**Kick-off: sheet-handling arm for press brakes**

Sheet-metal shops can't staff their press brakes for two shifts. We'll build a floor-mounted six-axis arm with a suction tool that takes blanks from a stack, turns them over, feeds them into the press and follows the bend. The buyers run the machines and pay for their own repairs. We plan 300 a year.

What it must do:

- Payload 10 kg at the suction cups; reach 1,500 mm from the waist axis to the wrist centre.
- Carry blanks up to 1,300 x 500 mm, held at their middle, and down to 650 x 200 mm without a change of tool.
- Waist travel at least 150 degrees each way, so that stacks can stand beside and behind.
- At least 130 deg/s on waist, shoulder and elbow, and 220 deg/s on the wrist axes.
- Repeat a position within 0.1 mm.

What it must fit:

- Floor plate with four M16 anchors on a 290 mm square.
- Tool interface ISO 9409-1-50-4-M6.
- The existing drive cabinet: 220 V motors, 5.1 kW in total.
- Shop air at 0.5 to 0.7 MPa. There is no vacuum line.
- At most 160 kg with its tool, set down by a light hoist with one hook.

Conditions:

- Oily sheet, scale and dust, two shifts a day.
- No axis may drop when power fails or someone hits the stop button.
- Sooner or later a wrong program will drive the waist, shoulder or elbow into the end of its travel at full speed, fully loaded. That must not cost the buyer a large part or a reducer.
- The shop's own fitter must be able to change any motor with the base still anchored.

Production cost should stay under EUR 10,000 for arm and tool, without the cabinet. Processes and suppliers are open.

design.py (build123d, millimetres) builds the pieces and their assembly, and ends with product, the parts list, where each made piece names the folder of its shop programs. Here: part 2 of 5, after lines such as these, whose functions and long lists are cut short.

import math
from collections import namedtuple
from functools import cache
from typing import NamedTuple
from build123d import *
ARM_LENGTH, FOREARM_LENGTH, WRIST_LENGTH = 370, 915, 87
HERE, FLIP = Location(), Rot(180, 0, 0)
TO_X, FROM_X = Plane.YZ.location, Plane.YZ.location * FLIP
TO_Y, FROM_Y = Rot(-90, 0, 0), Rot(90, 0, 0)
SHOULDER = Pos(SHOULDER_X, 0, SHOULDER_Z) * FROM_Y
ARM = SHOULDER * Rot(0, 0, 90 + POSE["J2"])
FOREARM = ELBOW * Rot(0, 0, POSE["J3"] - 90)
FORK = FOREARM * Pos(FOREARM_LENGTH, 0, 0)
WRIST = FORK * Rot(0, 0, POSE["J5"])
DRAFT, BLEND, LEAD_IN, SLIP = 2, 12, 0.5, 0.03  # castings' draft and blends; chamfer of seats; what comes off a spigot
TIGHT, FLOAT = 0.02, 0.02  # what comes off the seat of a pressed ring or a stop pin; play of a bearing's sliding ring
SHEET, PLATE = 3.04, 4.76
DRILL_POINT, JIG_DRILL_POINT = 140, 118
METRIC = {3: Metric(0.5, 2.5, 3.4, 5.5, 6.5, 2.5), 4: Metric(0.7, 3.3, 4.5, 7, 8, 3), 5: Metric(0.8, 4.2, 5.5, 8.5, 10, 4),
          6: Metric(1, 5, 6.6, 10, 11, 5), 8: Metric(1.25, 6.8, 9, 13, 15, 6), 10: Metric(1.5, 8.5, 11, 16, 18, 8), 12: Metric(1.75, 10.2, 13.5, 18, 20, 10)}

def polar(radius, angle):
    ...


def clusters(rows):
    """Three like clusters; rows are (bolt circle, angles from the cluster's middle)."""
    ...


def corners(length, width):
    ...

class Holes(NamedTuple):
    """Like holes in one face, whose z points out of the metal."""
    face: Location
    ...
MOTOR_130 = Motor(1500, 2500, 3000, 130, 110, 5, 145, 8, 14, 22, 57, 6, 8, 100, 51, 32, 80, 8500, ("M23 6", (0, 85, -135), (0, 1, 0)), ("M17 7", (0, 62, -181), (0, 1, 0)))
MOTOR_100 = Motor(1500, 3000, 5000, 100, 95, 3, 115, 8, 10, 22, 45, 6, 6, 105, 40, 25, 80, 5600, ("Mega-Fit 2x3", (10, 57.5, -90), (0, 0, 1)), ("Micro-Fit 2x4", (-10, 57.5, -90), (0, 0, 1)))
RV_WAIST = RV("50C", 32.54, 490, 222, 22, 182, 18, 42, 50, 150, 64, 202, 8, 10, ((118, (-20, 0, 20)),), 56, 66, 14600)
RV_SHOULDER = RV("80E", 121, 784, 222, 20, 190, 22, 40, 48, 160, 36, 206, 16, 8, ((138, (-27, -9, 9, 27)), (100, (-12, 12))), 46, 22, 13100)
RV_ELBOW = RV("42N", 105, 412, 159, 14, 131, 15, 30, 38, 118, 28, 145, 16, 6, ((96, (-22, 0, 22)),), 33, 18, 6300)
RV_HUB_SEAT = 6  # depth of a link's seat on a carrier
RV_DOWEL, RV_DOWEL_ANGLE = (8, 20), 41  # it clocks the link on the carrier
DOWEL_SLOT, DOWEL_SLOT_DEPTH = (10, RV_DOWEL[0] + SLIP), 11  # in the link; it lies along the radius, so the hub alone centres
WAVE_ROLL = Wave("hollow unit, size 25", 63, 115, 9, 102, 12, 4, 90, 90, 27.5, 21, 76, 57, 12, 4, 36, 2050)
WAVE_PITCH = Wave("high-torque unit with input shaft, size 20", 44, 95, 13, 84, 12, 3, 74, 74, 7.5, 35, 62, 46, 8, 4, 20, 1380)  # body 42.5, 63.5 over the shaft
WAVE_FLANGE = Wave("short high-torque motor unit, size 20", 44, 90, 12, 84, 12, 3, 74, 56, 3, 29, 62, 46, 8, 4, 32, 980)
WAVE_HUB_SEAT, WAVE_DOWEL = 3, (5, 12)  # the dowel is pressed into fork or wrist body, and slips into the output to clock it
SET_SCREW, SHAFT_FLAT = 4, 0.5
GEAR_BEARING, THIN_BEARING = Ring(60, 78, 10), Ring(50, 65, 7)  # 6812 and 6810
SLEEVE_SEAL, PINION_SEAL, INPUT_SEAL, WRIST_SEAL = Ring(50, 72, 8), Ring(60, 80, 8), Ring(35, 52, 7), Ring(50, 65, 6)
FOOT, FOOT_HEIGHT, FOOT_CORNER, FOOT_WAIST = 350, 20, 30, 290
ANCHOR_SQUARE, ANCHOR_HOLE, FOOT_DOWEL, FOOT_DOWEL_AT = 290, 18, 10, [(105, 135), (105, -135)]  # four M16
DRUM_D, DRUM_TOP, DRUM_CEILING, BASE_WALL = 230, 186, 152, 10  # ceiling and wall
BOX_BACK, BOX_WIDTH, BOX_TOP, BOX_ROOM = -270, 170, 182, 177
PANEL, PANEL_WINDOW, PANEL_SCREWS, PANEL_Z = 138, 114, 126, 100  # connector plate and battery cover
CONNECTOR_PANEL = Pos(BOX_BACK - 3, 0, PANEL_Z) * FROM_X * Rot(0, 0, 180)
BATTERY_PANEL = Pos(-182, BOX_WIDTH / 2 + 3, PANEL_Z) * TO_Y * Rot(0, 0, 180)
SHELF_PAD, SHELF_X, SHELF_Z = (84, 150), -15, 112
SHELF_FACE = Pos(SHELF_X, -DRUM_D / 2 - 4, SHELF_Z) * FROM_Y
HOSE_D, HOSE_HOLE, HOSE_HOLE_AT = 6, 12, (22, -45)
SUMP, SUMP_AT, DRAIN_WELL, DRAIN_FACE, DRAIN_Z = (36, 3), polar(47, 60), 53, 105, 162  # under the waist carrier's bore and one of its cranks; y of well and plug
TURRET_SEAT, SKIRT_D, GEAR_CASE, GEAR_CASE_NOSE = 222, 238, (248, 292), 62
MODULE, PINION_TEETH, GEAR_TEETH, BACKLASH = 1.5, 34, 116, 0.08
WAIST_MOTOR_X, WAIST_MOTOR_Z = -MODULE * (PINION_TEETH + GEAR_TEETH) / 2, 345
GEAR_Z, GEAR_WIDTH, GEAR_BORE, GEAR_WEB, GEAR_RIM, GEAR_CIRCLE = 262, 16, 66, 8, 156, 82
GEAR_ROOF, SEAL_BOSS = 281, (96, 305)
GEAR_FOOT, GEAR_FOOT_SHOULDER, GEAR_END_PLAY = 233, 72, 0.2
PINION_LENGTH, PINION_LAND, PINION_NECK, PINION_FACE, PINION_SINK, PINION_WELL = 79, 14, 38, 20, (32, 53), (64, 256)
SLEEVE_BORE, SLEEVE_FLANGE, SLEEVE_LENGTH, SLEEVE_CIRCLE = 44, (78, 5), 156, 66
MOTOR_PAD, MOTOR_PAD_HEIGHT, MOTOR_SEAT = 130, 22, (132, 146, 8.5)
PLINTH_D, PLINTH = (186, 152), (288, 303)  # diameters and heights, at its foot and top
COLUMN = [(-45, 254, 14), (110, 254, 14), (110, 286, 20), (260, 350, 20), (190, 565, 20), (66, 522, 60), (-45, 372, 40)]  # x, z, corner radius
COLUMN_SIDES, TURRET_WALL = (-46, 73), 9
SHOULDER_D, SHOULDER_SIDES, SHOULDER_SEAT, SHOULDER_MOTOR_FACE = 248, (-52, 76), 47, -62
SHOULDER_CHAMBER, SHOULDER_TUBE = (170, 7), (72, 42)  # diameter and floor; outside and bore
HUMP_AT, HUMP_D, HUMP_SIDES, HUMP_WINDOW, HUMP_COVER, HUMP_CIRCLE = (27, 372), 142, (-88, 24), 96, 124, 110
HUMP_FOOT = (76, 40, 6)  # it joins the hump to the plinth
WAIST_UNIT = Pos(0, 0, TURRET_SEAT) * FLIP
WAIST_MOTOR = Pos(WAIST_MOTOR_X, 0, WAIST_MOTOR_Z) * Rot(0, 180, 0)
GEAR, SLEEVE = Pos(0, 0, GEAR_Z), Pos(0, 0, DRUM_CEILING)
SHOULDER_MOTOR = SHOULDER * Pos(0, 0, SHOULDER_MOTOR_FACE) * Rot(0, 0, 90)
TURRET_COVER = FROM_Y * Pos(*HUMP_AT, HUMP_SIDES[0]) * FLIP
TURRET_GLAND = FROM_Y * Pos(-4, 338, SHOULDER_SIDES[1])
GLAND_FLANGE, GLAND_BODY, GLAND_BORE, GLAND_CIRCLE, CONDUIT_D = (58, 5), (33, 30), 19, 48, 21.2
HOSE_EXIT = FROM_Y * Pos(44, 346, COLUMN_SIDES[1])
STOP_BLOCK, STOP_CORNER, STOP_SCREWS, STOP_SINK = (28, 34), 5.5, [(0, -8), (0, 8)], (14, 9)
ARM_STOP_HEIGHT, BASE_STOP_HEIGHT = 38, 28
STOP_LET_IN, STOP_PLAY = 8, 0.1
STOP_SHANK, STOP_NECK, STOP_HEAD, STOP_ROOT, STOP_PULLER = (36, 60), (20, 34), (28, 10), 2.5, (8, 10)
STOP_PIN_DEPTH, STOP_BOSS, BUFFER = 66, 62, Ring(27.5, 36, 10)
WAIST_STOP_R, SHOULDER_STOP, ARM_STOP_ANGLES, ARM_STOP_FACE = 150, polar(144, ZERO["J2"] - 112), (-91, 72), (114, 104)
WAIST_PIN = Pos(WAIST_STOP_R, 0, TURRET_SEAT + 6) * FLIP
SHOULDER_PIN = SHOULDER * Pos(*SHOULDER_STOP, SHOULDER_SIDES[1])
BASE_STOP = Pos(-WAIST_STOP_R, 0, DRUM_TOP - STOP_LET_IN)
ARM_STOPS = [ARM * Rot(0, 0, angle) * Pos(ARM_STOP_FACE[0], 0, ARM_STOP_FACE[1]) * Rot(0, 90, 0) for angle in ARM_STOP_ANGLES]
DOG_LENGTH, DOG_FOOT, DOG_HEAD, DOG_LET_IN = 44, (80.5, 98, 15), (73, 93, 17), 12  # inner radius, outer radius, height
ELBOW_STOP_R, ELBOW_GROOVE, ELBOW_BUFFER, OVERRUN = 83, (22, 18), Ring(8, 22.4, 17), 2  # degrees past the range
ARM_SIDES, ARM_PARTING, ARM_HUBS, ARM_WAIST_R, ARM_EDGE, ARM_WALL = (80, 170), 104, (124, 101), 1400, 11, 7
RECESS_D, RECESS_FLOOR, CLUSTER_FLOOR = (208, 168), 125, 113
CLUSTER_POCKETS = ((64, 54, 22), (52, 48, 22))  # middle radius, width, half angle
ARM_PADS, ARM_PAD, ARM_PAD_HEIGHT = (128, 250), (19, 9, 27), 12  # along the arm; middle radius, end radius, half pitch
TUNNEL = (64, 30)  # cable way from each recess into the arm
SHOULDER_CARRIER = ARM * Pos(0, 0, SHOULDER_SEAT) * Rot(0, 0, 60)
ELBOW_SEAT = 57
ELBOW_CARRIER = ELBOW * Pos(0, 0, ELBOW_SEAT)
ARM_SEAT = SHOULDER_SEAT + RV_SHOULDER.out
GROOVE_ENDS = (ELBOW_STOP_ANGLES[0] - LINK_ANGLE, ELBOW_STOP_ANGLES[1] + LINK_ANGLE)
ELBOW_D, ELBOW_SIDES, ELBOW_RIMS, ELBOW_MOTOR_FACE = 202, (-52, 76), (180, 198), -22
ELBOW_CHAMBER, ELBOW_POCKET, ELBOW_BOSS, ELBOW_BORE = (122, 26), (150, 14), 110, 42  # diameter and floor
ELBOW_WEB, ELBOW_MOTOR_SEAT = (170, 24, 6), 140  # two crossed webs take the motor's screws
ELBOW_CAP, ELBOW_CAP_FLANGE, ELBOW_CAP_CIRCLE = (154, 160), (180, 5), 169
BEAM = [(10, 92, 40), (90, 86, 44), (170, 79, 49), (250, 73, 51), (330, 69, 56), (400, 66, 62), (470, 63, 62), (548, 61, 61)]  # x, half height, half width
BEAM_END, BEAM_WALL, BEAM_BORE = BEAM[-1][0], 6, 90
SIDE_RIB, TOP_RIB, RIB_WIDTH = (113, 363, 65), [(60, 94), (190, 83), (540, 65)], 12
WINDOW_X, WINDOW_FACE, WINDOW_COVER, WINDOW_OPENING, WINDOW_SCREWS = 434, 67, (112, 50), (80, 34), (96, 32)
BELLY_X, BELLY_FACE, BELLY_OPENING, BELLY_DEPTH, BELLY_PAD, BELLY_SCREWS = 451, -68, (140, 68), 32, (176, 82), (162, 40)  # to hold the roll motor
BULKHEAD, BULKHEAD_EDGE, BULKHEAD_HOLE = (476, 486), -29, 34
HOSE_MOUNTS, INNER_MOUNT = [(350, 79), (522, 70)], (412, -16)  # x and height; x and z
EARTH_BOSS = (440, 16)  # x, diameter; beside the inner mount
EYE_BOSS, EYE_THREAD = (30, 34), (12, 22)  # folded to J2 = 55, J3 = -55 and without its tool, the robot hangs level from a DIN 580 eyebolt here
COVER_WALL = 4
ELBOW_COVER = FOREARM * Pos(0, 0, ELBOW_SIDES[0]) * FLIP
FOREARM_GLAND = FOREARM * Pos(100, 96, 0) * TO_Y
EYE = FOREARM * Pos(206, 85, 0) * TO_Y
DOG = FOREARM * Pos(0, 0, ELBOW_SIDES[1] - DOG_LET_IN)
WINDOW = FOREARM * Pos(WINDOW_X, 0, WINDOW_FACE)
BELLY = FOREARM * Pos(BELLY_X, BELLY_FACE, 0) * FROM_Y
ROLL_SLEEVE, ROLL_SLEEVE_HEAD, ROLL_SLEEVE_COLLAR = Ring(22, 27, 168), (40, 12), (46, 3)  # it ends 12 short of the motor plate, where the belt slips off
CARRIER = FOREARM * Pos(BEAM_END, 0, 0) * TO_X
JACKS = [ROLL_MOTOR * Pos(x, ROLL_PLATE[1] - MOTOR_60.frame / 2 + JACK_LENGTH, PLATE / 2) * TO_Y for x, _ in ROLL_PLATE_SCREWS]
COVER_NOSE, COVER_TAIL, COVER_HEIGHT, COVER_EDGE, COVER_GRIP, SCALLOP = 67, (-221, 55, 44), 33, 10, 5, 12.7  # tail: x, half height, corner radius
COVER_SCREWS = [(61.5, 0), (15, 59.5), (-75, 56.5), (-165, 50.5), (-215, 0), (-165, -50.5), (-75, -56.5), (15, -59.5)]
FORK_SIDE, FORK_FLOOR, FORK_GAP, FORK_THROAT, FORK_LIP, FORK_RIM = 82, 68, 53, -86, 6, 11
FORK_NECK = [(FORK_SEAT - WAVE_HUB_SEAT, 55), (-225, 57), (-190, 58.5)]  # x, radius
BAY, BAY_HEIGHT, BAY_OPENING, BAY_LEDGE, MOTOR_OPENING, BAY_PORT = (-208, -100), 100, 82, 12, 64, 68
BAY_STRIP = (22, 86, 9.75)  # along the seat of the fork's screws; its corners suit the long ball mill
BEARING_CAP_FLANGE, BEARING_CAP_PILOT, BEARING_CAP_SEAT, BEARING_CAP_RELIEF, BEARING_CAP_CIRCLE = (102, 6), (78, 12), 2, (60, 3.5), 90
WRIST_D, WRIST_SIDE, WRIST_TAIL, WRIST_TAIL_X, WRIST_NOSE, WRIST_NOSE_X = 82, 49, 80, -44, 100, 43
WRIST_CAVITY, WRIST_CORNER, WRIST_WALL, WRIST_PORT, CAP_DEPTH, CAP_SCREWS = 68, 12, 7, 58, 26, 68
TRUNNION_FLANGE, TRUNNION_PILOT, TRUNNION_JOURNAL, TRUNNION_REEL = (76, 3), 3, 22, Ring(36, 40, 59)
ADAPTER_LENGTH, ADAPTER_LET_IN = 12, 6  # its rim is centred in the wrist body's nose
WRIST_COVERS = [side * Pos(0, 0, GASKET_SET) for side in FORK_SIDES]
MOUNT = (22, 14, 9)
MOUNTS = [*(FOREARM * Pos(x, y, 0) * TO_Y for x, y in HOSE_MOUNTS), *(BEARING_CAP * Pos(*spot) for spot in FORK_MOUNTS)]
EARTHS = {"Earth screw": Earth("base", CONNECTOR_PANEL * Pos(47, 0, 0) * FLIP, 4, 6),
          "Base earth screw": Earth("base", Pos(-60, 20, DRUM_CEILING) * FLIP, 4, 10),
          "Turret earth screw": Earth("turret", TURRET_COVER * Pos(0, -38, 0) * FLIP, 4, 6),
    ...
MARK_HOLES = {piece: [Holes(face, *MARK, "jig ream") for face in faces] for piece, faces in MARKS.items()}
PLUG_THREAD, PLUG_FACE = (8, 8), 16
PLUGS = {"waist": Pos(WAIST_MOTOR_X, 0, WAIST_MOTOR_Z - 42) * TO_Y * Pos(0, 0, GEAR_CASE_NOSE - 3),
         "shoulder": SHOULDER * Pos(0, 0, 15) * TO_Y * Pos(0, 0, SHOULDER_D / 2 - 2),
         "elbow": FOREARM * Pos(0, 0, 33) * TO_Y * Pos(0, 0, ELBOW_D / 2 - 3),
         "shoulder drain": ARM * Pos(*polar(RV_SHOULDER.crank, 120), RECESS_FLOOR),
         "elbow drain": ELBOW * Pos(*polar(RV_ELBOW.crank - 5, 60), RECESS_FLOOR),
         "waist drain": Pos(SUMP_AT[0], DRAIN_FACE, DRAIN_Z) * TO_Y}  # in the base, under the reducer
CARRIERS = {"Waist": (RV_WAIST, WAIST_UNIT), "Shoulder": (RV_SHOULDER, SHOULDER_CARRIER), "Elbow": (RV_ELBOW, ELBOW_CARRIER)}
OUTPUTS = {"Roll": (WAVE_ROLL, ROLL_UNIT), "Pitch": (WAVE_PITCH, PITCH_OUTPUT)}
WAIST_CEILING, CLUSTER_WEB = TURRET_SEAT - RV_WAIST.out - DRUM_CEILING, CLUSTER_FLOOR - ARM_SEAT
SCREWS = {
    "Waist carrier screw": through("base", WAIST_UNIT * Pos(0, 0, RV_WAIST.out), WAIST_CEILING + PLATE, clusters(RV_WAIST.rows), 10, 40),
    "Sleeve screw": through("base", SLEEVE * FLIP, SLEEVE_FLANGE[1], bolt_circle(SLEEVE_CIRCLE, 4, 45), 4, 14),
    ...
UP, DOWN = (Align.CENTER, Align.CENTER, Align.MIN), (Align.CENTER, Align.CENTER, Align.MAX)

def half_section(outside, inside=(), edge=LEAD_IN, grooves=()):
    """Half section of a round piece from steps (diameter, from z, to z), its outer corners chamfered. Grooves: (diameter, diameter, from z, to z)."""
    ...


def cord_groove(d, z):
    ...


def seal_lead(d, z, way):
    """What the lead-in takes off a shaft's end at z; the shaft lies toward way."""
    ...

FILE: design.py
def lozenge(*circles):
    """The outline drawn taut round circles (x, y, radius), given counterclockwise."""
    pairs = list(zip(circles, circles[1:] + circles[:1]))
    ways = [math.degrees(math.atan2(b[1] - a[1], b[0] - a[0]) - math.acos((a[2] - b[2]) / math.dist(a[:2], b[:2]))) for a, b in pairs]
    with BuildSketch() as outline:
        with BuildLine():
            for k, (a, b) in enumerate(pairs):
                CenterArc(a[:2], a[2], ways[k - 1], (ways[k] - ways[k - 1]) % 360)
                Line(Vector(a[:2]) + Vector(polar(a[2], ways[k])), Vector(b[:2]) + Vector(polar(b[2], ways[k])))
        make_face()
    return outline.sketch


def rounded_polygon(points):
    """A polygon through (x, y, corner radius)."""
    with BuildSketch() as outline:
        with BuildLine():
            FilletPolyline([p[:2] for p in points], radius=[p[2] for p in points], close=True)
        make_face()
    return outline.sketch


def oblong(length, width, radius, x=0, y=0):
    with BuildSketch() as outline:
        with Locations((x, y)):
            RectangleRounded(length, width, radius)
    return outline.sketch


def disc(d, x=0, y=0):
    with BuildSketch() as outline:
        with Locations((x, y)):
            Circle(d / 2)
    return outline.sketch


def arc_slot(radius, width, start, end):
    with BuildSketch() as outline:
        with BuildLine(mode=Mode.PRIVATE):
            middle = CenterArc((0, 0), radius, start, end - start)
        SlotArc(middle, width)
    return outline.sketch


def inset(outline, by):
    with BuildSketch() as smaller:
        add(outline)
        offset(amount=-by)
    return smaller.sketch


def boss(outline, height, edge=0, draft=DRAFT):
    """An outline drawn up from z = 0 with draft, its top edge rounded; a negative height draws it down."""
    face = outline.face()
    with BuildPart() as body:
        extrude(face if face.normal_at().Z > 0 else -face, amount=abs(height), taper=draft)
        if edge:
            fillet(body.faces().sort_by(Axis.Z)[-1].edges(), edge)
        if height < 0:
            mirror(about=Plane.XY, mode=Mode.REPLACE)
    return body.part


def slab(outline, sides, edges=(0, 0), parting=0, draft=DRAFT):
    """An outline drawn both ways from the parting, with draft and rounded edges."""
    halves = [boss(outline, side - parting, edge, draft) for side, edge in zip(sides, edges)]
    with BuildPart() as body:
        with Locations((0, 0, parting)):
            add(halves)
    return body.part


def ream_drill(d):
    """The stock drill that goes before a reamer."""
    return round(d) - (0.2 if d < 13 else 0.5)


def hole_profile(holes):
    """Radius and depth along one hole."""
    r, depth, cone = holes.d / 2, holes.depth, math.tan(math.radians(90 - DRILL_POINT / 2))
    if holes.kind == "tap":
        core, drilled = METRIC[holes.d].core / 2, depth + 2 * METRIC[holes.d].pitch
        return [(r, 0), (r, depth), (core, depth), (core, drilled), (0, drilled + core * cone)]
    if holes.kind == "jig ream":
        core = ream_drill(holes.d) / 2
        return [(r, 0), (r, depth), (core, depth), (0, depth + core / math.tan(math.radians(JIG_DRILL_POINT / 2)))]
    mouth = [(r + LEAD_IN, 0), (r, LEAD_IN)] if holes.kind in ("seat", "ream") else [(r, 0)]
    if holes.kind == "ream":
        core = ream_drill(holes.d) / 2
        return [*mouth, (r, depth), (core, depth), (core, depth + 1), (0, depth + 1 + core * cone)]
    return [*mouth, (r, depth), (0, depth)]


def cutters(*groups):
    """The room that the given holes take, to be subtracted."""
    rooms = []
    for holes in groups:
        with BuildPart() as one:
            with BuildSketch(Plane.XZ):
                Polygon(*[(r, -depth) for r, depth in reversed(hole_profile(holes))], (0, 0), align=None)
            revolve(axis=Axis.Z)
        rooms += [holes.face * Pos(*spot) * one.solid() for spot in holes.spots]
    return rooms


def bores(face, *steps):
    """Bores in line, each from the floor of the one before: (diameter, depth from the face, kind)."""
    tops = [0, *(step[1] for step in steps)]
    return [Holes(face * Pos(0, 0, -top), d, depth - top, kind) for top, (d, depth, kind) in zip(tops, steps)]


def plug_port(name, piece, depth, faced=4):
    face = piece.inverse() * PLUGS[name]
    port = [Holes(face, METRIC[PLUG_THREAD[0]].core, depth, "drill"), Holes(face, PLUG_THREAD[0], PLUG_THREAD[1] + 3, "tap")]
    return [spot_face(face, faced)] * (faced > 0) + port


def spot_face(face, depth):
    return Holes(face * Pos(0, 0, depth), PLUG_FACE, depth, "sink")


def dowel_spot(unit):
    return polar(unit.rows[0][0] / 2, RV_DOWEL_ANGLE)


def dowel_mouth(joint, piece):
    """The mouth of a link's slot for a carrier's dowel: x along the radius, z out of the metal."""
    unit, place = CARRIERS[joint]
    return piece.inverse() * place * Pos(*dowel_spot(unit), unit.out) * Rot(0, 0, RV_DOWEL_ANGLE) * FLIP


def dowel_slot_outline(more=0):
    with BuildSketch() as outline:
        SlotOverall(DOWEL_SLOT[0] + 2 * more, DOWEL_SLOT[1] + 2 * more)
    return outline.sketch


def dowel_slot():
    """The room of that slot and its lead-in."""
    with BuildPart() as room:
        add(boss(dowel_slot_outline(), -DOWEL_SLOT_DEPTH, draft=0))
        add(boss(dowel_slot_outline(LEAD_IN), -LEAD_IN, draft=45))
    return room.part


def output_dowel_spot(unit):
    return unit.out_circle / 2, 0


def output_holes(joint, piece, screws):
    """For the screws and the dowel of a strain wave unit's output, from its face."""
    unit, place = OUTPUTS[joint]
    face, holes = piece.inverse() * place * Pos(0, 0, unit.out) * FLIP, SCREWS[screws].clear(piece)
    return [holes._replace(face=face, depth=holes.depth - SHEET), Holes(face, WAVE_DOWEL[0], WAVE_DOWEL[1] / 2, "ream", [output_dowel_spot(unit)])]


def stop_pocket():
    return oblong(STOP_BLOCK[0] + STOP_PLAY, STOP_BLOCK[1] + STOP_PLAY, STOP_CORNER - 0.2)


def tapped(piece, *names, through=None):
    return [SCREWS[name].tapped(piece, through) for name in names]


def every(sides):
    return [holes for side in sides.values() for holes in side]


# ---------------------------------------------------------------- base
def base_outside():
    half, waist, ear = FOOT / 2, FOOT_WAIST / 2, FOOT / 2 - 2.4 * FOOT_CORNER
    quarter = [(waist, waist - 75, 40), (half, ear, 25), (half, half, FOOT_CORNER), (ear, half, 25), (waist - 75, waist, 40)]
    foot = rounded_polygon([(*tuple(Vector(x, y).rotate(Axis.Z, turn))[:2], r) for turn in (0, 90, 180, 270) for x, y, r in quarter])
    with BuildPart() as base:
        add(boss(disc(DRUM_D), DRUM_TOP, draft=1.5))
        add(boss(oblong(-BOX_BACK, BOX_WIDTH, 16, BOX_BACK / 2), BOX_TOP, 6, 1))
        fillet(base.edges(Select.NEW).filter_by(lambda e: e.center().Z > 1), 3)
        add(boss(foot, FOOT_HEIGHT, 3))
        fillet(base.edges(Select.NEW).filter_by(lambda e: e.center().Z > 1), 2.5)
        # pads for the connector plate, the battery cover, the shelf and the stop block
        add(boss(oblong(16, PANEL + 8, 4, CONNECTOR_PANEL.position.X + 3), PANEL_Z + PANEL / 2 + 2, draft=1))
        add(boss(oblong(PANEL + 8, 16, 4, BATTERY_PANEL.position.X, BATTERY_PANEL.position.Y - 3), PANEL_Z + PANEL / 2 + 2, draft=1))
        add(boss(oblong(SHELF_PAD[0], 44, 6, SHELF_X, SHELF_FACE.position.Y + 18), SHELF_PAD[1], draft=1))
        add(Pos(0, 0, BOX_TOP - 2) * boss(oblong(56, 70, 5, 6 - WAIST_STOP_R), DRUM_TOP - BOX_TOP + 2))
    return base.part


def base_room():
    with BuildPart() as room:
        add(boss(disc(DRUM_D - 2 * BASE_WALL), DRUM_CEILING - 3, 10, 1.5))
        add(boss(oblong(BOX_ROOM, BOX_WIDTH - 2 * BASE_WALL, 14, BOX_BACK + BASE_WALL + BOX_ROOM / 2), PANEL_Z + PANEL_WINDOW / 2 + 5, 6, 1))
    return room.part


BASE_SPOT_FACES = [(CONNECTOR_PANEL, (PANEL + 12, PANEL + 6)), (BATTERY_PANEL, (PANEL + 12, PANEL + 6)), (SHELF_FACE, (SHELF_PAD[0] + 10, 2 * (HOSE_HOLE - HOSE_HOLE_AT[1])))]
SUMP_TOP = TURRET_SEAT - RV_WAIST.out
BASE_HOLES = {
    "top": [*bores(Pos(0, 0, DRUM_TOP), (RV_WAIST.pilot + 4, 8, "relief"), (RV_WAIST.hub, 8 + RV_HUB_SEAT, "seat"), (SLEEVE_SEAL.bore, DRUM_TOP - DRUM_CEILING, "seat")),
            Holes(Pos(0, 0, SUMP_TOP), METRIC[10].clear, WAIST_CEILING, "drill", clusters(RV_WAIST.rows)), *tapped(HERE, "Base stop screw", through=17),
            Holes(Pos(*SUMP_AT, SUMP_TOP), *SUMP, "relief"), Holes(Pos(SUMP_AT[0], DRAIN_WELL, SUMP_TOP), METRIC[PLUG_THREAD[0]].core, SUMP_TOP - DRAIN_Z + 4, "sink")],
    "foot": [Holes(Pos(0, 0, DRUM_CEILING - 3) * FLIP, 172, 3, "relief"), Holes(FLIP, ANCHOR_HOLE, FOOT_HEIGHT, "drill", corners(ANCHOR_SQUARE, ANCHOR_SQUARE)),
             Holes(FLIP, FOOT_DOWEL, 14, "ream", FOOT_DOWEL_AT), *tapped(HERE, "Sleeve screw", "Tie bracket screw", "Base earth screw")],
    "back": tapped(HERE, "Connector plate screw"),
    "far side": [*plug_port("waist drain", HERE, DRAIN_FACE - DRAIN_WELL, 6), spot_face(EARTHS["Floor earth screw"].place, 6), *tapped(HERE, "Floor earth screw")],
    "jig": [*tapped(HERE, "Battery cover screw"), *MARK_HOLES["Base"]],
    "near side": [*tapped(HERE, "Shelf screw"), Holes(SHELF_FACE * Pos(0, 0, 5), HOSE_HOLE, 24, "drill", [HOSE_HOLE_AT])],
}

def make_base():
    with BuildPart() as base:
        add(base_outside())
        add(base_room(), mode=Mode.SUBTRACT)
        for face, size in BASE_SPOT_FACES:
            extrude(face * oblong(*size, 8.5), amount=8, mode=Mode.SUBTRACT)
        for panel in (CONNECTOR_PANEL, BATTERY_PANEL):
            extrude(panel * oblong(PANEL_WINDOW, PANEL_WINDOW, 10), amount=-2 * BASE_WALL, mode=Mode.SUBTRACT)
        extrude(BASE_STOP * stop_pocket(), amount=STOP_LET_IN, mode=Mode.SUBTRACT)
        add(dowel_mouth("Waist", HERE) * dowel_slot(), mode=Mode.SUBTRACT)
        add(cutters(*every(BASE_HOLES)), mode=Mode.SUBTRACT)
    return base.part


# ---------------------------------------------------------------- turret
def gear_case():
    """The drop-shaped case round the waist gears; roof and floor fall away from the parting."""
    with BuildPart() as case:
        extrude(Pos(0, 0, GEAR_CASE[0] - 5) * lozenge((0, 0, SKIRT_D / 2 + 2), (WAIST_MOTOR_X, 0, GEAR_CASE_NOSE + 2)), amount=GEAR_CASE[1] - GEAR_CASE[0] + 10)
        split(bisect_by=Plane(Pos(0, 0, GEAR_CASE[1]) * Rot(1, 0, 0)), keep=Keep.BOTTOM)
        split(bisect_by=Plane(Pos(0, 0, GEAR_CASE[0]) * Rot(-1, 0, 0)), keep=Keep.TOP)
        fillet(case.faces().sort_by(Axis.Z)[-1].edges() + case.faces().sort_by(Axis.Z)[0].edges(), 8)
        split(bisect_by=Plane.XZ)
        mirror(about=Plane.XZ)
    return case.part


def plinth():
    """The round step on the gear case, on which the column stands."""
    with BuildPart() as step:
        with Locations((0, 0, PLINTH[0])):
            Cone(PLINTH_D[0] / 2, PLINTH_D[1] / 2, PLINTH[1] - PLINTH[0] + 2, align=UP)
        split(bisect_by=Plane(Pos(0, 0, PLINTH[1]) * Rot(1, 0, 0)), keep=Keep.BOTTOM)
        fillet(step.faces().sort_by(Axis.Z)[-1].edges(), 8)
        split(bisect_by=Plane.XZ)
        mirror(about=Plane.XZ)
    return step.part


def turret_outside():
    with BuildPart() as turret:
        add(FROM_Y * slab(rounded_polygon(COLUMN), COLUMN_SIDES, (8, 8)))
        add(SHOULDER * slab(disc(SHOULDER_D), (SHOULDER_SIDES[0] - 18, SHOULDER_SIDES[1] + 19), draft=1.5))
        fillet(turret.edges(Select.NEW), BLEND)
        split(bisect_by=Plane(SHOULDER).offset(SHOULDER_SIDES[0]))
        split(bisect_by=Plane(SHOULDER).offset(SHOULDER_SIDES[1]), keep=Keep.BOTTOM)
        add(FROM_Y * slab(disc(HUMP_D, *HUMP_AT), HUMP_SIDES, (0, 20)))
        fillet(turret.edges(Select.NEW), 8)
        add(gear_case())
        add(plinth())
        add(FROM_Y * boss(oblong(*HUMP_FOOT, HUMP_AT[0], PLINTH[1]), HUMP_SIDES[0] + 3, 3))
        with Locations((0, 0, TURRET_SEAT)):
            Cylinder(SKIRT_D / 2, GEAR_CASE[0] + 10 - TURRET_SEAT, align=UP)
        with Locations((WAIST_MOTOR_X, 0, GEAR_CASE[1] - 15)):
            Cylinder(GEAR_CASE_NOSE - 1, WAIST_MOTOR_Z - GEAR_CASE[1], align=UP)
        # motor pads, and bosses for the gland and the stop pins
        add(FROM_Y * slab(oblong(MOTOR_PAD, 2 * MOTOR_PAD_HEIGHT, 8, WAIST_MOTOR_X, WAIST_MOTOR_Z), (-MOTOR_PAD / 2 + 1, MOTOR_PAD / 2 - 1), (4, 4), draft=1))
        with Locations((WAIST_MOTOR_X, 0, WAIST_MOTOR_Z)):
            Box(MOTOR_PAD + 2, MOTOR_PAD + 2, MOTOR_PAD_HEIGHT + 1, align=UP, mode=Mode.SUBTRACT)
        add(SHOULDER * boss(oblong(MOTOR_PAD + 6, MOTOR_PAD + 6, 16), SHOULDER_MOTOR_FACE))
        add(TURRET_GLAND * Pos(0, 0, -10) * boss(disc(GLAND_FLANGE[0] + 2), 10))
        add(SHOULDER * boss(disc(STOP_BOSS, *SHOULDER_STOP), SHOULDER_SIDES[1]))
        extrude(WAIST_PIN * oblong(STOP_BOSS + 20, STOP_BOSS, STOP_BOSS / 2 - 1, -10), amount=-92)
    return turret.part


def turret_room():
    """The cable room in the column, which runs on behind the shoulder's grease chamber."""
    sides = (COLUMN_SIDES[0] + TURRET_WALL, COLUMN_SIDES[1] - TURRET_WALL)
    bulkhead = SHOULDER_CHAMBER[1] - TURRET_WALL
    with BuildPart() as room:
        add(FROM_Y * slab(inset(rounded_polygon(COLUMN), TURRET_WALL), sides, draft=1))
        add(FROM_Y * slab(disc(HUMP_D - 2 * TURRET_WALL, *HUMP_AT), (HUMP_SIDES[0] + 14, HUMP_SIDES[1] - TURRET_WALL), (6, 12)))
        add(SHOULDER * boss(disc(SHOULDER_D - 2 * TURRET_WALL), SHOULDER_SIDES[0] + 16, 8))
        with Locations(SHOULDER * Pos(0, 0, bulkhead)):
            Cylinder(SHOULDER_D / 2 - 2, SHOULDER_SIDES[1], align=UP, mode=Mode.SUBTRACT)
            Cylinder(SHOULDER_TUBE[0] / 2, -SHOULDER_MOTOR_FACE, align=DOWN, mode=Mode.SUBTRACT)
        with Locations(SHOULDER_PIN):
            Cylinder(STOP_BOSS / 2 + 5, STOP_PIN_DEPTH + 12, align=DOWN, mode=Mode.SUBTRACT)  # it joins the column's floor, with no slit between
        split(bisect_by=Plane.XY.offset(GEAR_CASE[1]))
        Cylinder(SEAL_BOSS[0] / 2, SEAL_BOSS[1], align=UP, mode=Mode.SUBTRACT)
    return room.part


# Reducer and motor seats are H7. At shoulder and elbow the through bore is finished with one of them, and is the datum of the other: 0.03 concentric.
GEAR_ROOM = GEAR_ROOF - TURRET_SEAT
SHOULDER_SINK = SHOULDER_SIDES[1] - SHOULDER_SEAT
TURRET_HOLES = {
    "bottom": [*bores(WAIST_UNIT, (RV_WAIST.pilot, GEAR_ROOM, "seat"), (GEAR_BEARING.d + FLOAT, GEAR_ROOM + GEAR_BEARING.width + GEAR_END_PLAY, "seat"),
                      (SLEEVE_SEAL.d, GEAR_ROOM + GEAR_BEARING.width + 1 + SLEEVE_SEAL.width, "seat"), (SLEEVE_SEAL.bore + 6, SEAL_BOSS[1] - TURRET_SEAT, "relief")),
               *tapped(HERE, "Waist case screw"), Holes(WAIST_PIN, STOP_SHANK[0] - TIGHT, STOP_PIN_DEPTH)],
    "top": [*bores(WAIST_MOTOR * FLIP, (MOTOR_130.pilot, 6, "seat"), (PINION_SEAL.d, 7 + PINION_SEAL.width, "seat"), (PINION_WELL[0], WAIST_MOTOR_Z - PINION_WELL[1], "relief")),
            *tapped(HERE, "Waist motor screw", through=MOTOR_PAD_HEIGHT), *plug_port("shoulder", HERE, 40)],
    "near side": [*bores(SHOULDER * Pos(0, 0, SHOULDER_SIDES[1]), (RV_SHOULDER.d + 2, SHOULDER_SINK, "relief"), (RV_SHOULDER.pilot, SHOULDER_SINK + RV_SHOULDER.back + 1, "seat"),
                         (SHOULDER_CHAMBER[0], SHOULDER_SIDES[1] - SHOULDER_CHAMBER[1], "relief")),
                  Holes(TURRET_GLAND, GLAND_BORE + 7, 13, "relief"), *tapped(HERE, "Shoulder case screw"), *tapped(HERE, "Turret gland screw", through=12),
                  Holes(SHOULDER_PIN, STOP_SHANK[0] - TIGHT, STOP_PIN_DEPTH), Holes(HOSE_EXIT, HOSE_HOLE, TURRET_WALL + 1, "drill")],
    "far side": [*bores(SHOULDER_MOTOR * FLIP, (MOTOR_130.pilot, 6, "seat"), (INPUT_SEAL.d, 10 + INPUT_SEAL.width, "seat"), (SHOULDER_TUBE[1], SHOULDER_CHAMBER[1] - SHOULDER_MOTOR_FACE + 4, "seat")),
                 Holes(TURRET_COVER, HUMP_WINDOW, 15, "relief"), *tapped(HERE, "Shoulder motor screw", "Turret cover screw"), *plug_port("waist", HERE, 30)],
}


def make_turret():
    with BuildPart() as turret:
        add(turret_outside())
        add(turret_room(), mode=Mode.SUBTRACT)
        add(cutters(*every(TURRET_HOLES), *MARK_HOLES["Turret"]), mode=Mode.SUBTRACT)
    return turret.part


# ---------------------------------------------------------------- lower arm
def arm_outline(less=0):
    """Two hubs and the hollow flanks that touch both."""
    big, small, flank = ARM_HUBS[0] - less, ARM_HUBS[1] - less, ARM_WAIST_R + less
    x = ((flank + big) ** 2 - (flank + small) ** 2 + ARM_LENGTH ** 2) / (2 * ARM_LENGTH)
    centre, elbow = Vector(x, math.sqrt((flank + big) ** 2 - x ** 2)), Vector(ARM_LENGTH, 0)
    a, b = centre.normalized() * big, elbow + (centre - elbow).normalized() * small
    with BuildSketch() as outline:
        with BuildLine():
            ThreePointArc(a, (-big, 0), (a.X, -a.Y))
            RadiusArc((a.X, -a.Y), (b.X, -b.Y), flank)
            ThreePointArc((b.X, -b.Y), (ARM_LENGTH + small, 0), b)
            RadiusArc(b, a, flank)
        make_face()
    return outline.sketch


def arm_outside():
    middle, end, reach = ARM_PAD
    with BuildPart() as arm:
        add(slab(arm_outline(), ARM_SIDES, (0, ARM_EDGE), ARM_PARTING, 2.5))
        for x in ARM_PADS:  # pads for a dress pack's clamps
            add(Pos(x, 0, ARM_SIDES[1] - 1) * boss(lozenge((0, 0, middle), (0, reach, end), (0, 0, middle), (0, -reach, end)), ARM_PAD_HEIGHT + 1, draft=6))
            fillet(arm.edges(Select.NEW), 3)
    return arm.part


def arm_recess(k, stock=0):
    return Pos(k * ARM_LENGTH, 0, ARM_SIDES[1]) * boss(disc(RECESS_D[k]), RECESS_FLOOR + stock - ARM_SIDES[1], 4, 3)


def arm_room():
    """Both recesses, the hollow between the hubs and the cable ways that link them."""
    sides = (ARM_SIDES[0] + ARM_WALL, ARM_SIDES[1] - ARM_WALL)
    with BuildPart() as room:
        add(slab(arm_outline(ARM_WALL), sides, (5, 5), ARM_PARTING, 2.5))
        for k, rim in enumerate((RECESS_D[0] / 2 + ARM_WALL, ARM_HUBS[1] - 2)):
            with Locations((k * ARM_LENGTH, 0, 0)):
                Cylinder(rim, ARM_SIDES[1], align=UP, mode=Mode.SUBTRACT)
        split(bisect_by=Plane.YZ.offset(70))
        extrude(Plane.YZ * oblong(*TUNNEL, 10, 0, sides[1] - 2 - TUNNEL[1] / 2), amount=ARM_LENGTH)
        add([arm_recess(k, 2) for k in (0, 1)])
    return room.part


def cluster_pockets():
    places = [ARM.inverse() * carrier * Rot(0, 0, third) for carrier in (SHOULDER_CARRIER, ELBOW_CARRIER) for third in (0, 120, 240)]
    sizes = [size for size in CLUSTER_POCKETS for _ in range(3)]
    return [Pos(0, 0, CLUSTER_FLOOR - place.position.Z) * place * arc_slot(r, width, -half, half) for place, (r, width, half) in zip(places, sizes)]


def elbow_groove():
    """The forearm's stop dog runs in it, and meets a buffer and a crush link at each end."""
    return Pos(ARM_LENGTH, 0, ARM_SIDES[0] + ELBOW_GROOVE[1]) * arc_slot(ELBOW_STOP_R, ELBOW_GROOVE[0], *GROOVE_ENDS)


ARM_HUB_FACES = [Pos(x, 0, ARM_SIDES[0]) * FLIP for x in (0, ARM_LENGTH)]
ARM_STOP_DEPTH = ARM_HUBS[0] + 8 - ARM_STOP_FACE[0]
ARM_DOWEL_MOUTHS = [dowel_mouth(joint, ARM) for joint in ("Shoulder", "Elbow")]
ARM_HOLES = {
    "inner side": [hole for face, unit in zip(ARM_HUB_FACES, (RV_SHOULDER, RV_ELBOW))
                   for hole in bores(face, (unit.pilot + 4, ARM_SEAT - RV_HUB_SEAT - ARM_SIDES[0], "relief"), (unit.hub, ARM_SEAT - ARM_SIDES[0], "seat"))]
                  + tapped(ARM, "Crush link screw"),
    "outer side": [*(Holes(Pos(k * ARM_LENGTH, 0, RECESS_FLOOR + 2), RECESS_D[k] - 14, 2, "relief") for k in (0, 1)),
                   SCREWS["Shoulder carrier screw"].clear(ARM), SCREWS["Elbow carrier screw"].clear(ARM), *tapped(ARM, "Pad screw", "Shoulder bracket screw", "Elbow bracket screw", "Arm earth screw"),
                   *plug_port("shoulder drain", ARM, RECESS_FLOOR - ARM_SEAT, 0), *plug_port("elbow drain", ARM, RECESS_FLOOR - ARM_SEAT, 0)],
    "front stop": tapped(ARM, "Front stop screw"),
    "rear stop": tapped(ARM, "Rear stop screw"),
}


def make_lower_arm():
    with BuildPart() as arm:
        add(arm_outside())
        add(arm_room(), mode=Mode.SUBTRACT)
        for pocket in cluster_pockets():
            extrude(pocket, amount=RECESS_FLOOR + 3 - CLUSTER_FLOOR, dir=(0, 0, 1), mode=Mode.SUBTRACT)
        extrude(elbow_groove(), amount=ELBOW_GROOVE[1], dir=(0, 0, -1), mode=Mode.SUBTRACT)
        for stop in ARM_STOPS:
            extrude(ARM.inverse() * stop * stop_pocket(), amount=ARM_STOP_DEPTH, mode=Mode.SUBTRACT)
        add([mouth * dowel_slot() for mouth in ARM_DOWEL_MOUTHS], mode=Mode.SUBTRACT)
        add(cutters(*every(ARM_HOLES), *MARK_HOLES["Lower arm"]), mode=Mode.SUBTRACT)
    return arm.part


# ---------------------------------------------------------------- forearm
def beam(wall=0):
    with BuildPart() as body:
        for x, height, width in BEAM:
            with BuildSketch(Plane.YZ.offset(x)):
                Ellipse(height - wall, width - wall)
        loft()
    return body.part


def in_forearm(place):
    return FOREARM.inverse() * place


def forearm_outside():
    spine = rounded_polygon([*((x, y, 4) for x, y in reversed(TOP_RIB)), (TOP_RIB[0][0], 50, 4), (TOP_RIB[-1][0], 50, 4)])
    far, near = ((-d / 2, z) for d, z in zip(ELBOW_RIMS, ELBOW_SIDES))
    with BuildPart() as forearm:
        with BuildSketch(Plane.XZ):
            with BuildLine():
                FilletPolyline(far, (-ELBOW_D / 2, -9), near, radius=80)
                Polyline(near, (0, near[1]), (0, far[1]), far)
            make_face()
        revolve(axis=Axis.Z)
        # the beam, the pads for the window and the belly cover, the side ribs and the gland's boss
        for body, blend in ((beam(), BLEND), (boss(oblong(WINDOW_COVER[0] + 22, WINDOW_COVER[1] + 22, 19, WINDOW_X), WINDOW_FACE, draft=6), BLEND),
                            (slab(oblong(BELLY_PAD[0] + 4, 70, 12, BELLY_X, BELLY_FACE + 10), (-BELLY_PAD[1] / 2, BELLY_PAD[1] / 2), (8, 8)), BLEND),
                            (slab(oblong(SIDE_RIB[1] - SIDE_RIB[0], RIB_WIDTH + 4, 7, (SIDE_RIB[0] + SIDE_RIB[1]) / 2), (-SIDE_RIB[2], SIDE_RIB[2]), (4, 4)), 8),
                            (in_forearm(FOREARM_GLAND) * boss(disc(GLAND_FLANGE[0] + 4), -40, draft=0), 8)):
            add(body)
            fillet(forearm.edges(Select.NEW), blend)
        add(slab(spine, (-RIB_WIDTH / 2, RIB_WIDTH / 2), (3, 3)))
        with Locations(in_forearm(BELLY)):
            Box(BELLY_PAD[0] + 41.4, BELLY_PAD[1] + 10, BELLY_DEPTH, align=UP, mode=Mode.SUBTRACT)
        with Locations([in_forearm(mount) for mount in MOUNTS[:2]]):
            Cylinder(MOUNT[0] / 2 + 1, 16, align=DOWN)
        with Locations(in_forearm(EYE)):
            Cylinder(EYE_BOSS[0] / 2, 16, align=DOWN)
    return forearm.part


def forearm_room():
    """The elbow motor's pocket, the hollow of the beam and the roll motor's bay."""
    with BuildPart() as room:
        add(beam(BEAM_WALL))
        split(bisect_by=Plane.YZ.offset(BULKHEAD[0]), keep=Keep.BOTTOM)
        split(bisect_by=Plane.YZ.offset(45))
        with Locations((0, 0, ELBOW_POCKET[1])):
            Cylinder(ELBOW_D / 2 - 4, ELBOW_SIDES[1], align=UP, mode=Mode.SUBTRACT)
        add(Pos(0, 0, ELBOW_SIDES[0]) * boss(disc(ELBOW_POCKET[0]), ELBOW_POCKET[1] - ELBOW_SIDES[0]))
        for outline in (disc(ELBOW_BOSS), *(Rot(0, 0, turn) * oblong(*ELBOW_WEB) for turn in (45, -45))):
            add(Pos(0, 0, ELBOW_POCKET[1]) * boss(outline, ELBOW_MOTOR_FACE - 3 - ELBOW_POCKET[1]), mode=Mode.SUBTRACT)
        extrude(in_forearm(BELLY) * oblong(*BELLY_OPENING, 8), amount=BELLY_FACE - BULKHEAD_EDGE)
        stand = lozenge((INNER_MOUNT[0], 0, MOUNT[0] / 2 + 2), (EARTH_BOSS[0], 0, EARTH_BOSS[1] / 2))
        add(Pos(0, 0, -WINDOW_FACE) * boss(stand, WINDOW_FACE + INNER_MOUNT[1]), mode=Mode.SUBTRACT)
        add(in_forearm(EYE) * boss(disc(EYE_BOSS[0]), -EYE_BOSS[1], 6, 5), mode=Mode.SUBTRACT)
    return room.part


def dog_slot():
    """Across the rim, for the stop dog's foot."""
    return in_forearm(DOG) * oblong(DOG_LENGTH, DOG_LENGTH + STOP_PLAY, 8.5, ELBOW_STOP_R + 5)


ELBOW_SINK = ELBOW_SIDES[1] - ELBOW_SEAT
JACK_HOLES = [holes for jack in JACKS for holes in (Holes(in_forearm(jack) * Pos(0, 0, 9), METRIC[SET_SCREW].sink, 8, "sink"), Holes(in_forearm(jack) * Pos(0, 0, 1), SET_SCREW, 17, "tap through"))]
FOREARM_HOLES = {
    "near side": [*bores(Pos(0, 0, ELBOW_SIDES[1]), (RV_ELBOW.d + 2, ELBOW_SINK, "relief"), (RV_ELBOW.pilot, ELBOW_SINK + RV_ELBOW.back + 1, "seat"), (ELBOW_CHAMBER[0], ELBOW_SIDES[1] - ELBOW_CHAMBER[1], "relief"),
                         (ELBOW_BORE, ELBOW_SIDES[1] - ELBOW_MOTOR_FACE + 4, "seat")),
                  *tapped(FOREARM, "Elbow case screw", "Inner mount screw", "Forearm earth screw", "Window screw", "Dog screw")],
    "far side": [*bores(Pos(0, 0, ELBOW_MOTOR_FACE - 3) * FLIP, (ELBOW_MOTOR_SEAT, 3, "relief"), (MOTOR_100.pilot, 7, "seat"), (INPUT_SEAL.d, 10 + INPUT_SEAL.width, "seat")),
                 *tapped(FOREARM, "Elbow motor screw", "Elbow cover screw")],
    "top": [Holes(in_forearm(FOREARM_GLAND), GLAND_BORE + 2, 24, "relief"), *tapped(FOREARM, "Forearm gland screw", "Rear mount screw", "Front mount screw"), *plug_port("elbow", FOREARM, 40),
            Holes(in_forearm(EYE), *EYE_THREAD, "tap"), *JACK_HOLES],
    "belly": tapped(FOREARM, "Belly screw"),
    "end": [*bores(in_forearm(CARRIER), (BEAM_BORE, BEAM_END - BULKHEAD[1], "seat"), (BULKHEAD_HOLE, BEAM_END - BULKHEAD[0], "relief")),
            *tapped(FOREARM, "Roll housing screw"), *tapped(FOREARM, "Roll plate screw", through=BULKHEAD[1] - BULKHEAD[0])],
}


def make_forearm():
    with BuildPart() as forearm:
        add(forearm_outside())
        add(forearm_room(), mode=Mode.SUBTRACT)
        extrude(in_forearm(WINDOW) * oblong(*WINDOW_OPENING, 9), amount=-18, mode=Mode.SUBTRACT)
        extrude(dog_slot(), amount=DOG_LET_IN, mode=Mode.SUBTRACT)
        add(cutters(*every(FOREARM_HOLES), *MARK_HOLES["Forearm"]), mode=Mode.SUBTRACT)
    return forearm.part


# ---------------------------------------------------------------- wrist fork
def cover_outline(more=0):
    tail, height, corner = COVER_TAIL
    return lozenge((0, 0, COVER_NOSE + more), (tail + corner, height - corner, corner + more), (tail + corner, corner - height, corner + more))


def fork_outside():
    with BuildPart() as fork:
        add(slab(cover_outline(FORK_LIP), (-FORK_SIDE, FORK_SIDE)))
        with BuildSketch():
            with BuildLine():
                ThreePointArc(*FORK_NECK)
                Polyline(FORK_NECK[0], (FORK_NECK[0][0], 0), (FORK_NECK[-1][0], 0), FORK_NECK[-1])
            make_face()
        revolve(axis=Axis.X)
    return fork.part


def fork_room():
    """The gap between the cheeks, the pitch motor's bay and the port between them, through which a driver reaches the fork's screws."""
    with BuildPart() as room:
        extrude(Plane.XZ * oblong(200, 2 * FORK_GAP, 6, FORK_THROAT + 100), amount=100, both=True)
        add(slab(oblong(BAY[1] - BAY[0] + 3, BAY_HEIGHT, 24, (BAY[0] + BAY[1]) / 2 + 4.5), (12 - FORK_FLOOR, FORK_FLOOR - 12), (5, 5)))
        with Locations(Pos(FORK_THROAT, 0, 0) * FROM_X):
            Cylinder(BAY_PORT / 2, 24, align=UP)
    return room.part


def bay_openings():
    """The strip along the screws' seat, on both sides; the motor's way in, on the near side; and the cables' way on the far side, beside a ledge for their tie."""
    length, middle = BAY[1] - BAY[0] - 4, (BAY[0] + BAY[1]) / 2 + 2
    return oblong(*BAY_STRIP, BAY[0] + BAY_STRIP[0] / 2), oblong(length, MOTOR_OPENING, 8, middle), oblong(length, BAY_OPENING - BAY_LEDGE - 2, 8, middle, 1 - BAY_LEDGE / 2)


FORK_BACK = Pos(FORK_NECK[0][0], 0, 0) * FROM_X
CHEEK = FORK_FLOOR - FORK_GAP
FORK_HOLES = {
    "near side": [Holes(Pos(0, 0, FORK_FLOOR), WAVE_PITCH.body, CHEEK), *tapped(FORK, "Pitch plate screw", through=12), *tapped(FORK, "Pitch case screw", "Belt cover screw")],
    "far side": [Holes(Pos(0, 0, -FORK_FLOOR) * FLIP, BEARING_CAP_PILOT[0], CHEEK), *tapped(FORK, "Bearing cap screw", "Cable cover screw", "Fork mount screw", "Fork earth screw")],
    "back": [*bores(FORK_BACK, (WAVE_ROLL.hub, WAVE_HUB_SEAT, "seat"), (ROLL_SLEEVE_COLLAR[0] + 0.5, WAVE_HUB_SEAT + ROLL_SLEEVE_COLLAR[1] + 0.3, "relief"), (ROLL_SLEEVE_HEAD[0], BAY[0] - FORK_NECK[0][0], "seat")),
             *output_holes("Roll", FORK, "Fork screw")],
}


def make_wrist_fork():
    strip, near, far = bay_openings()
    with BuildPart() as fork:
        add(fork_outside())
        add(fork_room(), mode=Mode.SUBTRACT)
        for side in (HERE, FLIP):  # pockets for the belt and for the cables
            extrude(side * Pos(0, 0, FORK_FLOOR) * cover_outline(-FORK_RIM), amount=FORK_SIDE - FORK_FLOOR, mode=Mode.SUBTRACT)
        extrude(strip, amount=FORK_SIDE, both=True, mode=Mode.SUBTRACT)
        extrude(near, amount=FORK_SIDE, mode=Mode.SUBTRACT)
        extrude(FLIP * far, amount=FORK_SIDE, mode=Mode.SUBTRACT)
        add(cutters(*every(FORK_HOLES), *MARK_HOLES["Wrist fork"]), mode=Mode.SUBTRACT)
    return fork.part


# ---------------------------------------------------------------- wrist body
def wrist_outside():
    with BuildPart() as wrist:
        add(slab(disc(WRIST_D), (-WRIST_SIDE - 2, WRIST_SIDE + 2)))
        add(slab(oblong(80, WRIST_TAIL + 2, 10, WRIST_TAIL_X + 20), (-WRIST_TAIL / 2, WRIST_TAIL / 2), (6, 6)))
        split(bisect_by=Plane.YZ.offset(WRIST_TAIL_X))
        with BuildSketch():
            with BuildLine():
                Polyline((0, 0), (WRIST_NOSE_X, 0), (WRIST_NOSE_X, WRIST_NOSE / 2), (WRIST_NOSE_X - 25, WRIST_NOSE / 2), (0, WRIST_TAIL / 2), close=True)
            make_face()
        revolve(axis=Axis.X)
    return wrist.part


def wrist_room(past=0):
    with BuildPart() as room:
        extrude(Plane.YZ.offset(WRIST_TAIL_X - past) * oblong(WRIST_CAVITY, WRIST_CAVITY, WRIST_CORNER), amount=WRIST_NOSE_X - WRIST_TAIL_X + 2 * past)
    return room.part


WRIST_SIDES = [side * Pos(0, 0, WRIST_SIDE) for side in (HERE, FLIP)]
WRIST_HOLES = {
    "near side": [Holes(WRIST_SIDES[0], WAVE_PITCH.hub, WAVE_HUB_SEAT), *output_holes("Pitch", WRIST, "Wrist screw")],
    "far side": [*bores(WRIST_SIDES[1], (WRIST_PORT, TRUNNION_PILOT + 1, "seat"), (WRIST_PORT - 1, 2 * WRIST_SIDE - WAVE_HUB_SEAT - WRIST_WALL, "relief")), *tapped(WRIST, "Trunnion screw")],
    "nose": [Holes(Pos(WRIST_NOSE_X, 0, 0) * TO_X, WAVE_FLANGE.d, ADAPTER_LET_IN), *tapped(WRIST, "Flange case screw")],
    "tail": tapped(WRIST, "Cap screw"),
}


def make_wrist_body():
    with BuildPart() as wrist:
        add(wrist_outside())
        add(wrist_room(), mode=Mode.SUBTRACT)
        for side in WRIST_SIDES:
            split(bisect_by=Plane(side), keep=Keep.BOTTOM)
        add(cutters(*every(WRIST_HOLES), *MARK_HOLES["Wrist body"]), mode=Mode.SUBTRACT)
    return wrist.part


# ---------------------------------------------------------------- cast covers: the joint face is z = 0
def cast_cover(outside, room, holes):
    with BuildPart() as cover:
        add(outside)
        add(room, mode=Mode.SUBTRACT)
        add(cutters(*holes), mode=Mode.SUBTRACT)
    return cover.part


def wrist_cover_outside():
    return boss(cover_outline(), COVER_HEIGHT, COVER_EDGE, 6)


def wrist_cover_room():
    with BuildPart() as room:
        add(boss(cover_outline(-COVER_WALL - 1), COVER_HEIGHT - COVER_WALL, COVER_EDGE - COVER_WALL, 6))
        with Locations(COVER_SCREWS):
            Cone(SCALLOP / 2 + COVER_WALL, SCALLOP / 2 + COVER_WALL + 1, COVER_HEIGHT, align=UP, mode=Mode.SUBTRACT)
    return room.part


WRIST_COVER_HOLES = [SCREWS["Belt cover screw"].sunk(WRIST_COVERS[0], COVER_HEIGHT - COVER_GRIP, SCALLOP), SCREWS["Belt cover screw"].clear(WRIST_COVERS[0])]


def make_wrist_cover():
    return cast_cover(wrist_cover_outside(), wrist_cover_room(), WRIST_COVER_HOLES)

def belly_cover_outside():
    with BuildPart() as cover:
        add(boss(oblong(BELLY_OPENING[0] + 2 * COVER_WALL, BELLY_OPENING[1] + 2 * COVER_WALL, 16), BELLY_DEPTH, 13, 3))
        add(boss(oblong(*BELLY_PAD, 12), COVER_GRIP + 1))
    return cover.part


def belly_cover_room():
    return boss(oblong(*BELLY_OPENING, 12), BELLY_DEPTH - COVER_WALL, 9, 3)


BELLY_COVER_HOLES = [SCREWS["Belly screw"].sunk(BELLY, 1), SCREWS["Belly screw"].clear(BELLY)]


def make_belly_cover():
    return cast_cover(belly_cover_outside(), belly_cover_room(), BELLY_COVER_HOLES)


def elbow_cover_outside():
    with BuildPart() as cover:
        add(boss(disc(ELBOW_CAP[0]), ELBOW_CAP[1], 20))
        add(boss(disc(ELBOW_CAP_FLANGE[0]), ELBOW_CAP_FLANGE[1]))
        fillet(cover.edges(Select.NEW), 3)
    return cover.part


def elbow_cover_room():
    return boss(disc(ELBOW_CAP[0] - 2 * COVER_WALL), ELBOW_CAP[1] - COVER_WALL, 20 - COVER_WALL)


ELBOW_COVER_HOLES = [SCREWS["Elbow cover screw"].clear(ELBOW_COVER)._replace(face=FLIP)]


def make_elbow_cover():
    return cast_cover(elbow_cover_outside(), elbow_cover_room(), ELBOW_COVER_HOLES)


def motor_cap_outside():
    return boss(oblong(WRIST_TAIL, WRIST_TAIL, 7), CAP_DEPTH, 5)


def motor_cap_room():
    return boss(oblong(WRIST_CAVITY + 2, WRIST_CAVITY + 2, 20), CAP_DEPTH - COVER_WALL, 3)


CAP = WRIST * Pos(WRIST_TAIL_X, 0, 0) * FROM_X
MOTOR_CAP_HOLES = [SCREWS["Cap screw"].sunk(CAP, 7), SCREWS["Cap screw"].clear(CAP)]


def make_motor_cap():
    return cast_cover(motor_cap_outside(), motor_cap_room(), MOTOR_CAP_HOLES)


# ---------------------------------------------------------------- waist gears and sleeve
def gear_outline(teeth):
    """Involute spur teeth of 20 degrees."""
    pitch = MODULE * teeth / 2
    base, root, tip = pitch * math.cos(math.radians(20)), pitch - 1.25 * MODULE, pitch + MODULE

    def half(r):
        roll = [math.tan(a) - a for a in (math.acos(base / pitch), math.acos(min(base / r, 1)))]
        return math.degrees((math.pi * MODULE / 2 - BACKLASH) / (2 * pitch) + roll[0] - roll[1])

    with BuildLine(mode=Mode.PRIVATE) as tooth:
        for side in (-1, 1):
            ThreePointArc([polar(r, side * half(r)) for r in (root, pitch, tip)])
        Line(polar(tip, -half(tip)), polar(tip, half(tip)))
        Line(polar(root, half(root)), polar(root, 360 / teeth - half(root)))
    with BuildSketch() as outline:
        make_face([edge.rotate(Axis.Z, 360 * k / teeth) for k in range(teeth) for edge in tooth.edges()])
    return outline.sketch


def centre_gear_blank(stock=0, teeth_d=MODULE * (GEAR_TEETH + 2)):
    with BuildPart() as gear:
        revolve(half_section([(teeth_d, 0, GEAR_WIDTH)], [(GEAR_BORE - 2 * stock, 0, GEAR_WEB), (GEAR_RIM, GEAR_WEB, GEAR_WIDTH)], 0.4), Axis.Z)
        fillet(gear.edges().filter_by(GeomType.CIRCLE).filter_by_position(Axis.Z, GEAR_WEB - 1, GEAR_WEB + 1).sort_by(SortBy.RADIUS)[-1], 1.5)
    return gear.part


CENTRE_GEAR_HOLES = [SCREWS["Centre gear screw"].clear(GEAR)]


def make_centre_gear():
    with BuildPart() as gear:
        extrude(gear_outline(GEAR_TEETH), amount=GEAR_WIDTH, dir=(0, 0, 1))
        Cylinder(GEAR_RIM / 2 + 2, GEAR_WIDTH, align=UP, mode=Mode.SUBTRACT)
        add(centre_gear_blank(teeth_d=GEAR_RIM + 8))
        add(cutters(*CENTRE_GEAR_HOLES), mode=Mode.SUBTRACT)
    return gear.part


def keyway(motor):
    """Width of the hub's keyway, and how far it reaches from the axis (DIN 6885)."""
    return motor.key, motor.shaft / 2 + motor.key / 2 - 0.2


def key_slot(motor):
    with BuildSketch() as slot:
        Rectangle(*reversed(keyway(motor)), align=(Align.MIN, Align.CENTER))
    return slot.sketch


def pinion_blank(stock=0, teeth_d=MODULE * (PINION_TEETH + 2)):
    teeth_at = PINION_LENGTH - PINION_FACE
    with BuildPart() as pinion:
        revolve(half_section([(PINION_SEAL.bore + 2 * stock, 0, PINION_LAND), (PINION_NECK, PINION_LAND, teeth_at), (teeth_d, teeth_at, PINION_LENGTH)],
                             [(MOTOR_130.shaft - 2 * stock, 0, PINION_SINK[1]), (*PINION_SINK, PINION_LENGTH)]), Axis.Z)
    return pinion.part


def make_waist_pinion():
    with BuildPart() as pinion:
        add(pinion_blank(teeth_d=PINION_NECK + 6))
        with BuildSketch(Plane.XY.offset(PINION_LENGTH - PINION_FACE)):
            add(gear_outline(PINION_TEETH))
            Circle(PINION_NECK / 2, mode=Mode.SUBTRACT)
        extrude(amount=PINION_FACE)
        extrude(key_slot(MOTOR_130), amount=PINION_SINK[1], mode=Mode.SUBTRACT)
    return pinion.part


SLEEVE_CORD_Z = 10
WAIST_SLEEVE_HOLES = [SCREWS["Sleeve screw"].clear(SLEEVE)]


def make_waist_sleeve(stock=0):
    with BuildPart() as sleeve:
        revolve(half_section([(SLEEVE_FLANGE[0], -SLEEVE_FLANGE[1], 0), (SLEEVE_SEAL.bore - SLIP + 2 * stock, 0, SLEEVE_LENGTH)], [(SLEEVE_BORE, -SLEEVE_FLANGE[1], SLEEVE_LENGTH)],
                             grooves=[cord_groove(SLEEVE_SEAL.bore, SLEEVE_CORD_Z)]), Axis.Z)
        add(seal_lead(SLEEVE_SEAL.bore, SLEEVE_LENGTH, -1), mode=Mode.SUBTRACT)
        add(cutters(*WAIST_SLEEVE_HOLES), mode=Mode.SUBTRACT)
    return sleeve.part


# ---------------------------------------------------------------- stops
def stop_block_holes(height):
    d, depth = STOP_SINK
    return [Holes(Pos(0, 0, height), d, depth, "sink", STOP_SCREWS), Holes(Pos(0, 0, height - depth), METRIC[8].clear, height - depth, "drill", STOP_SCREWS)]


def stop_outline():
    return oblong(*STOP_BLOCK, STOP_CORNER)


def make_stop_block(height=ARM_STOP_HEIGHT):
    with BuildPart() as block:
        extrude(stop_outline(), amount=height)
        add(cutters(*stop_block_holes(height)), mode=Mode.SUBTRACT)
    return block.part


def make_base_stop_block():
    return make_stop_block(BASE_STOP_HEIGHT)
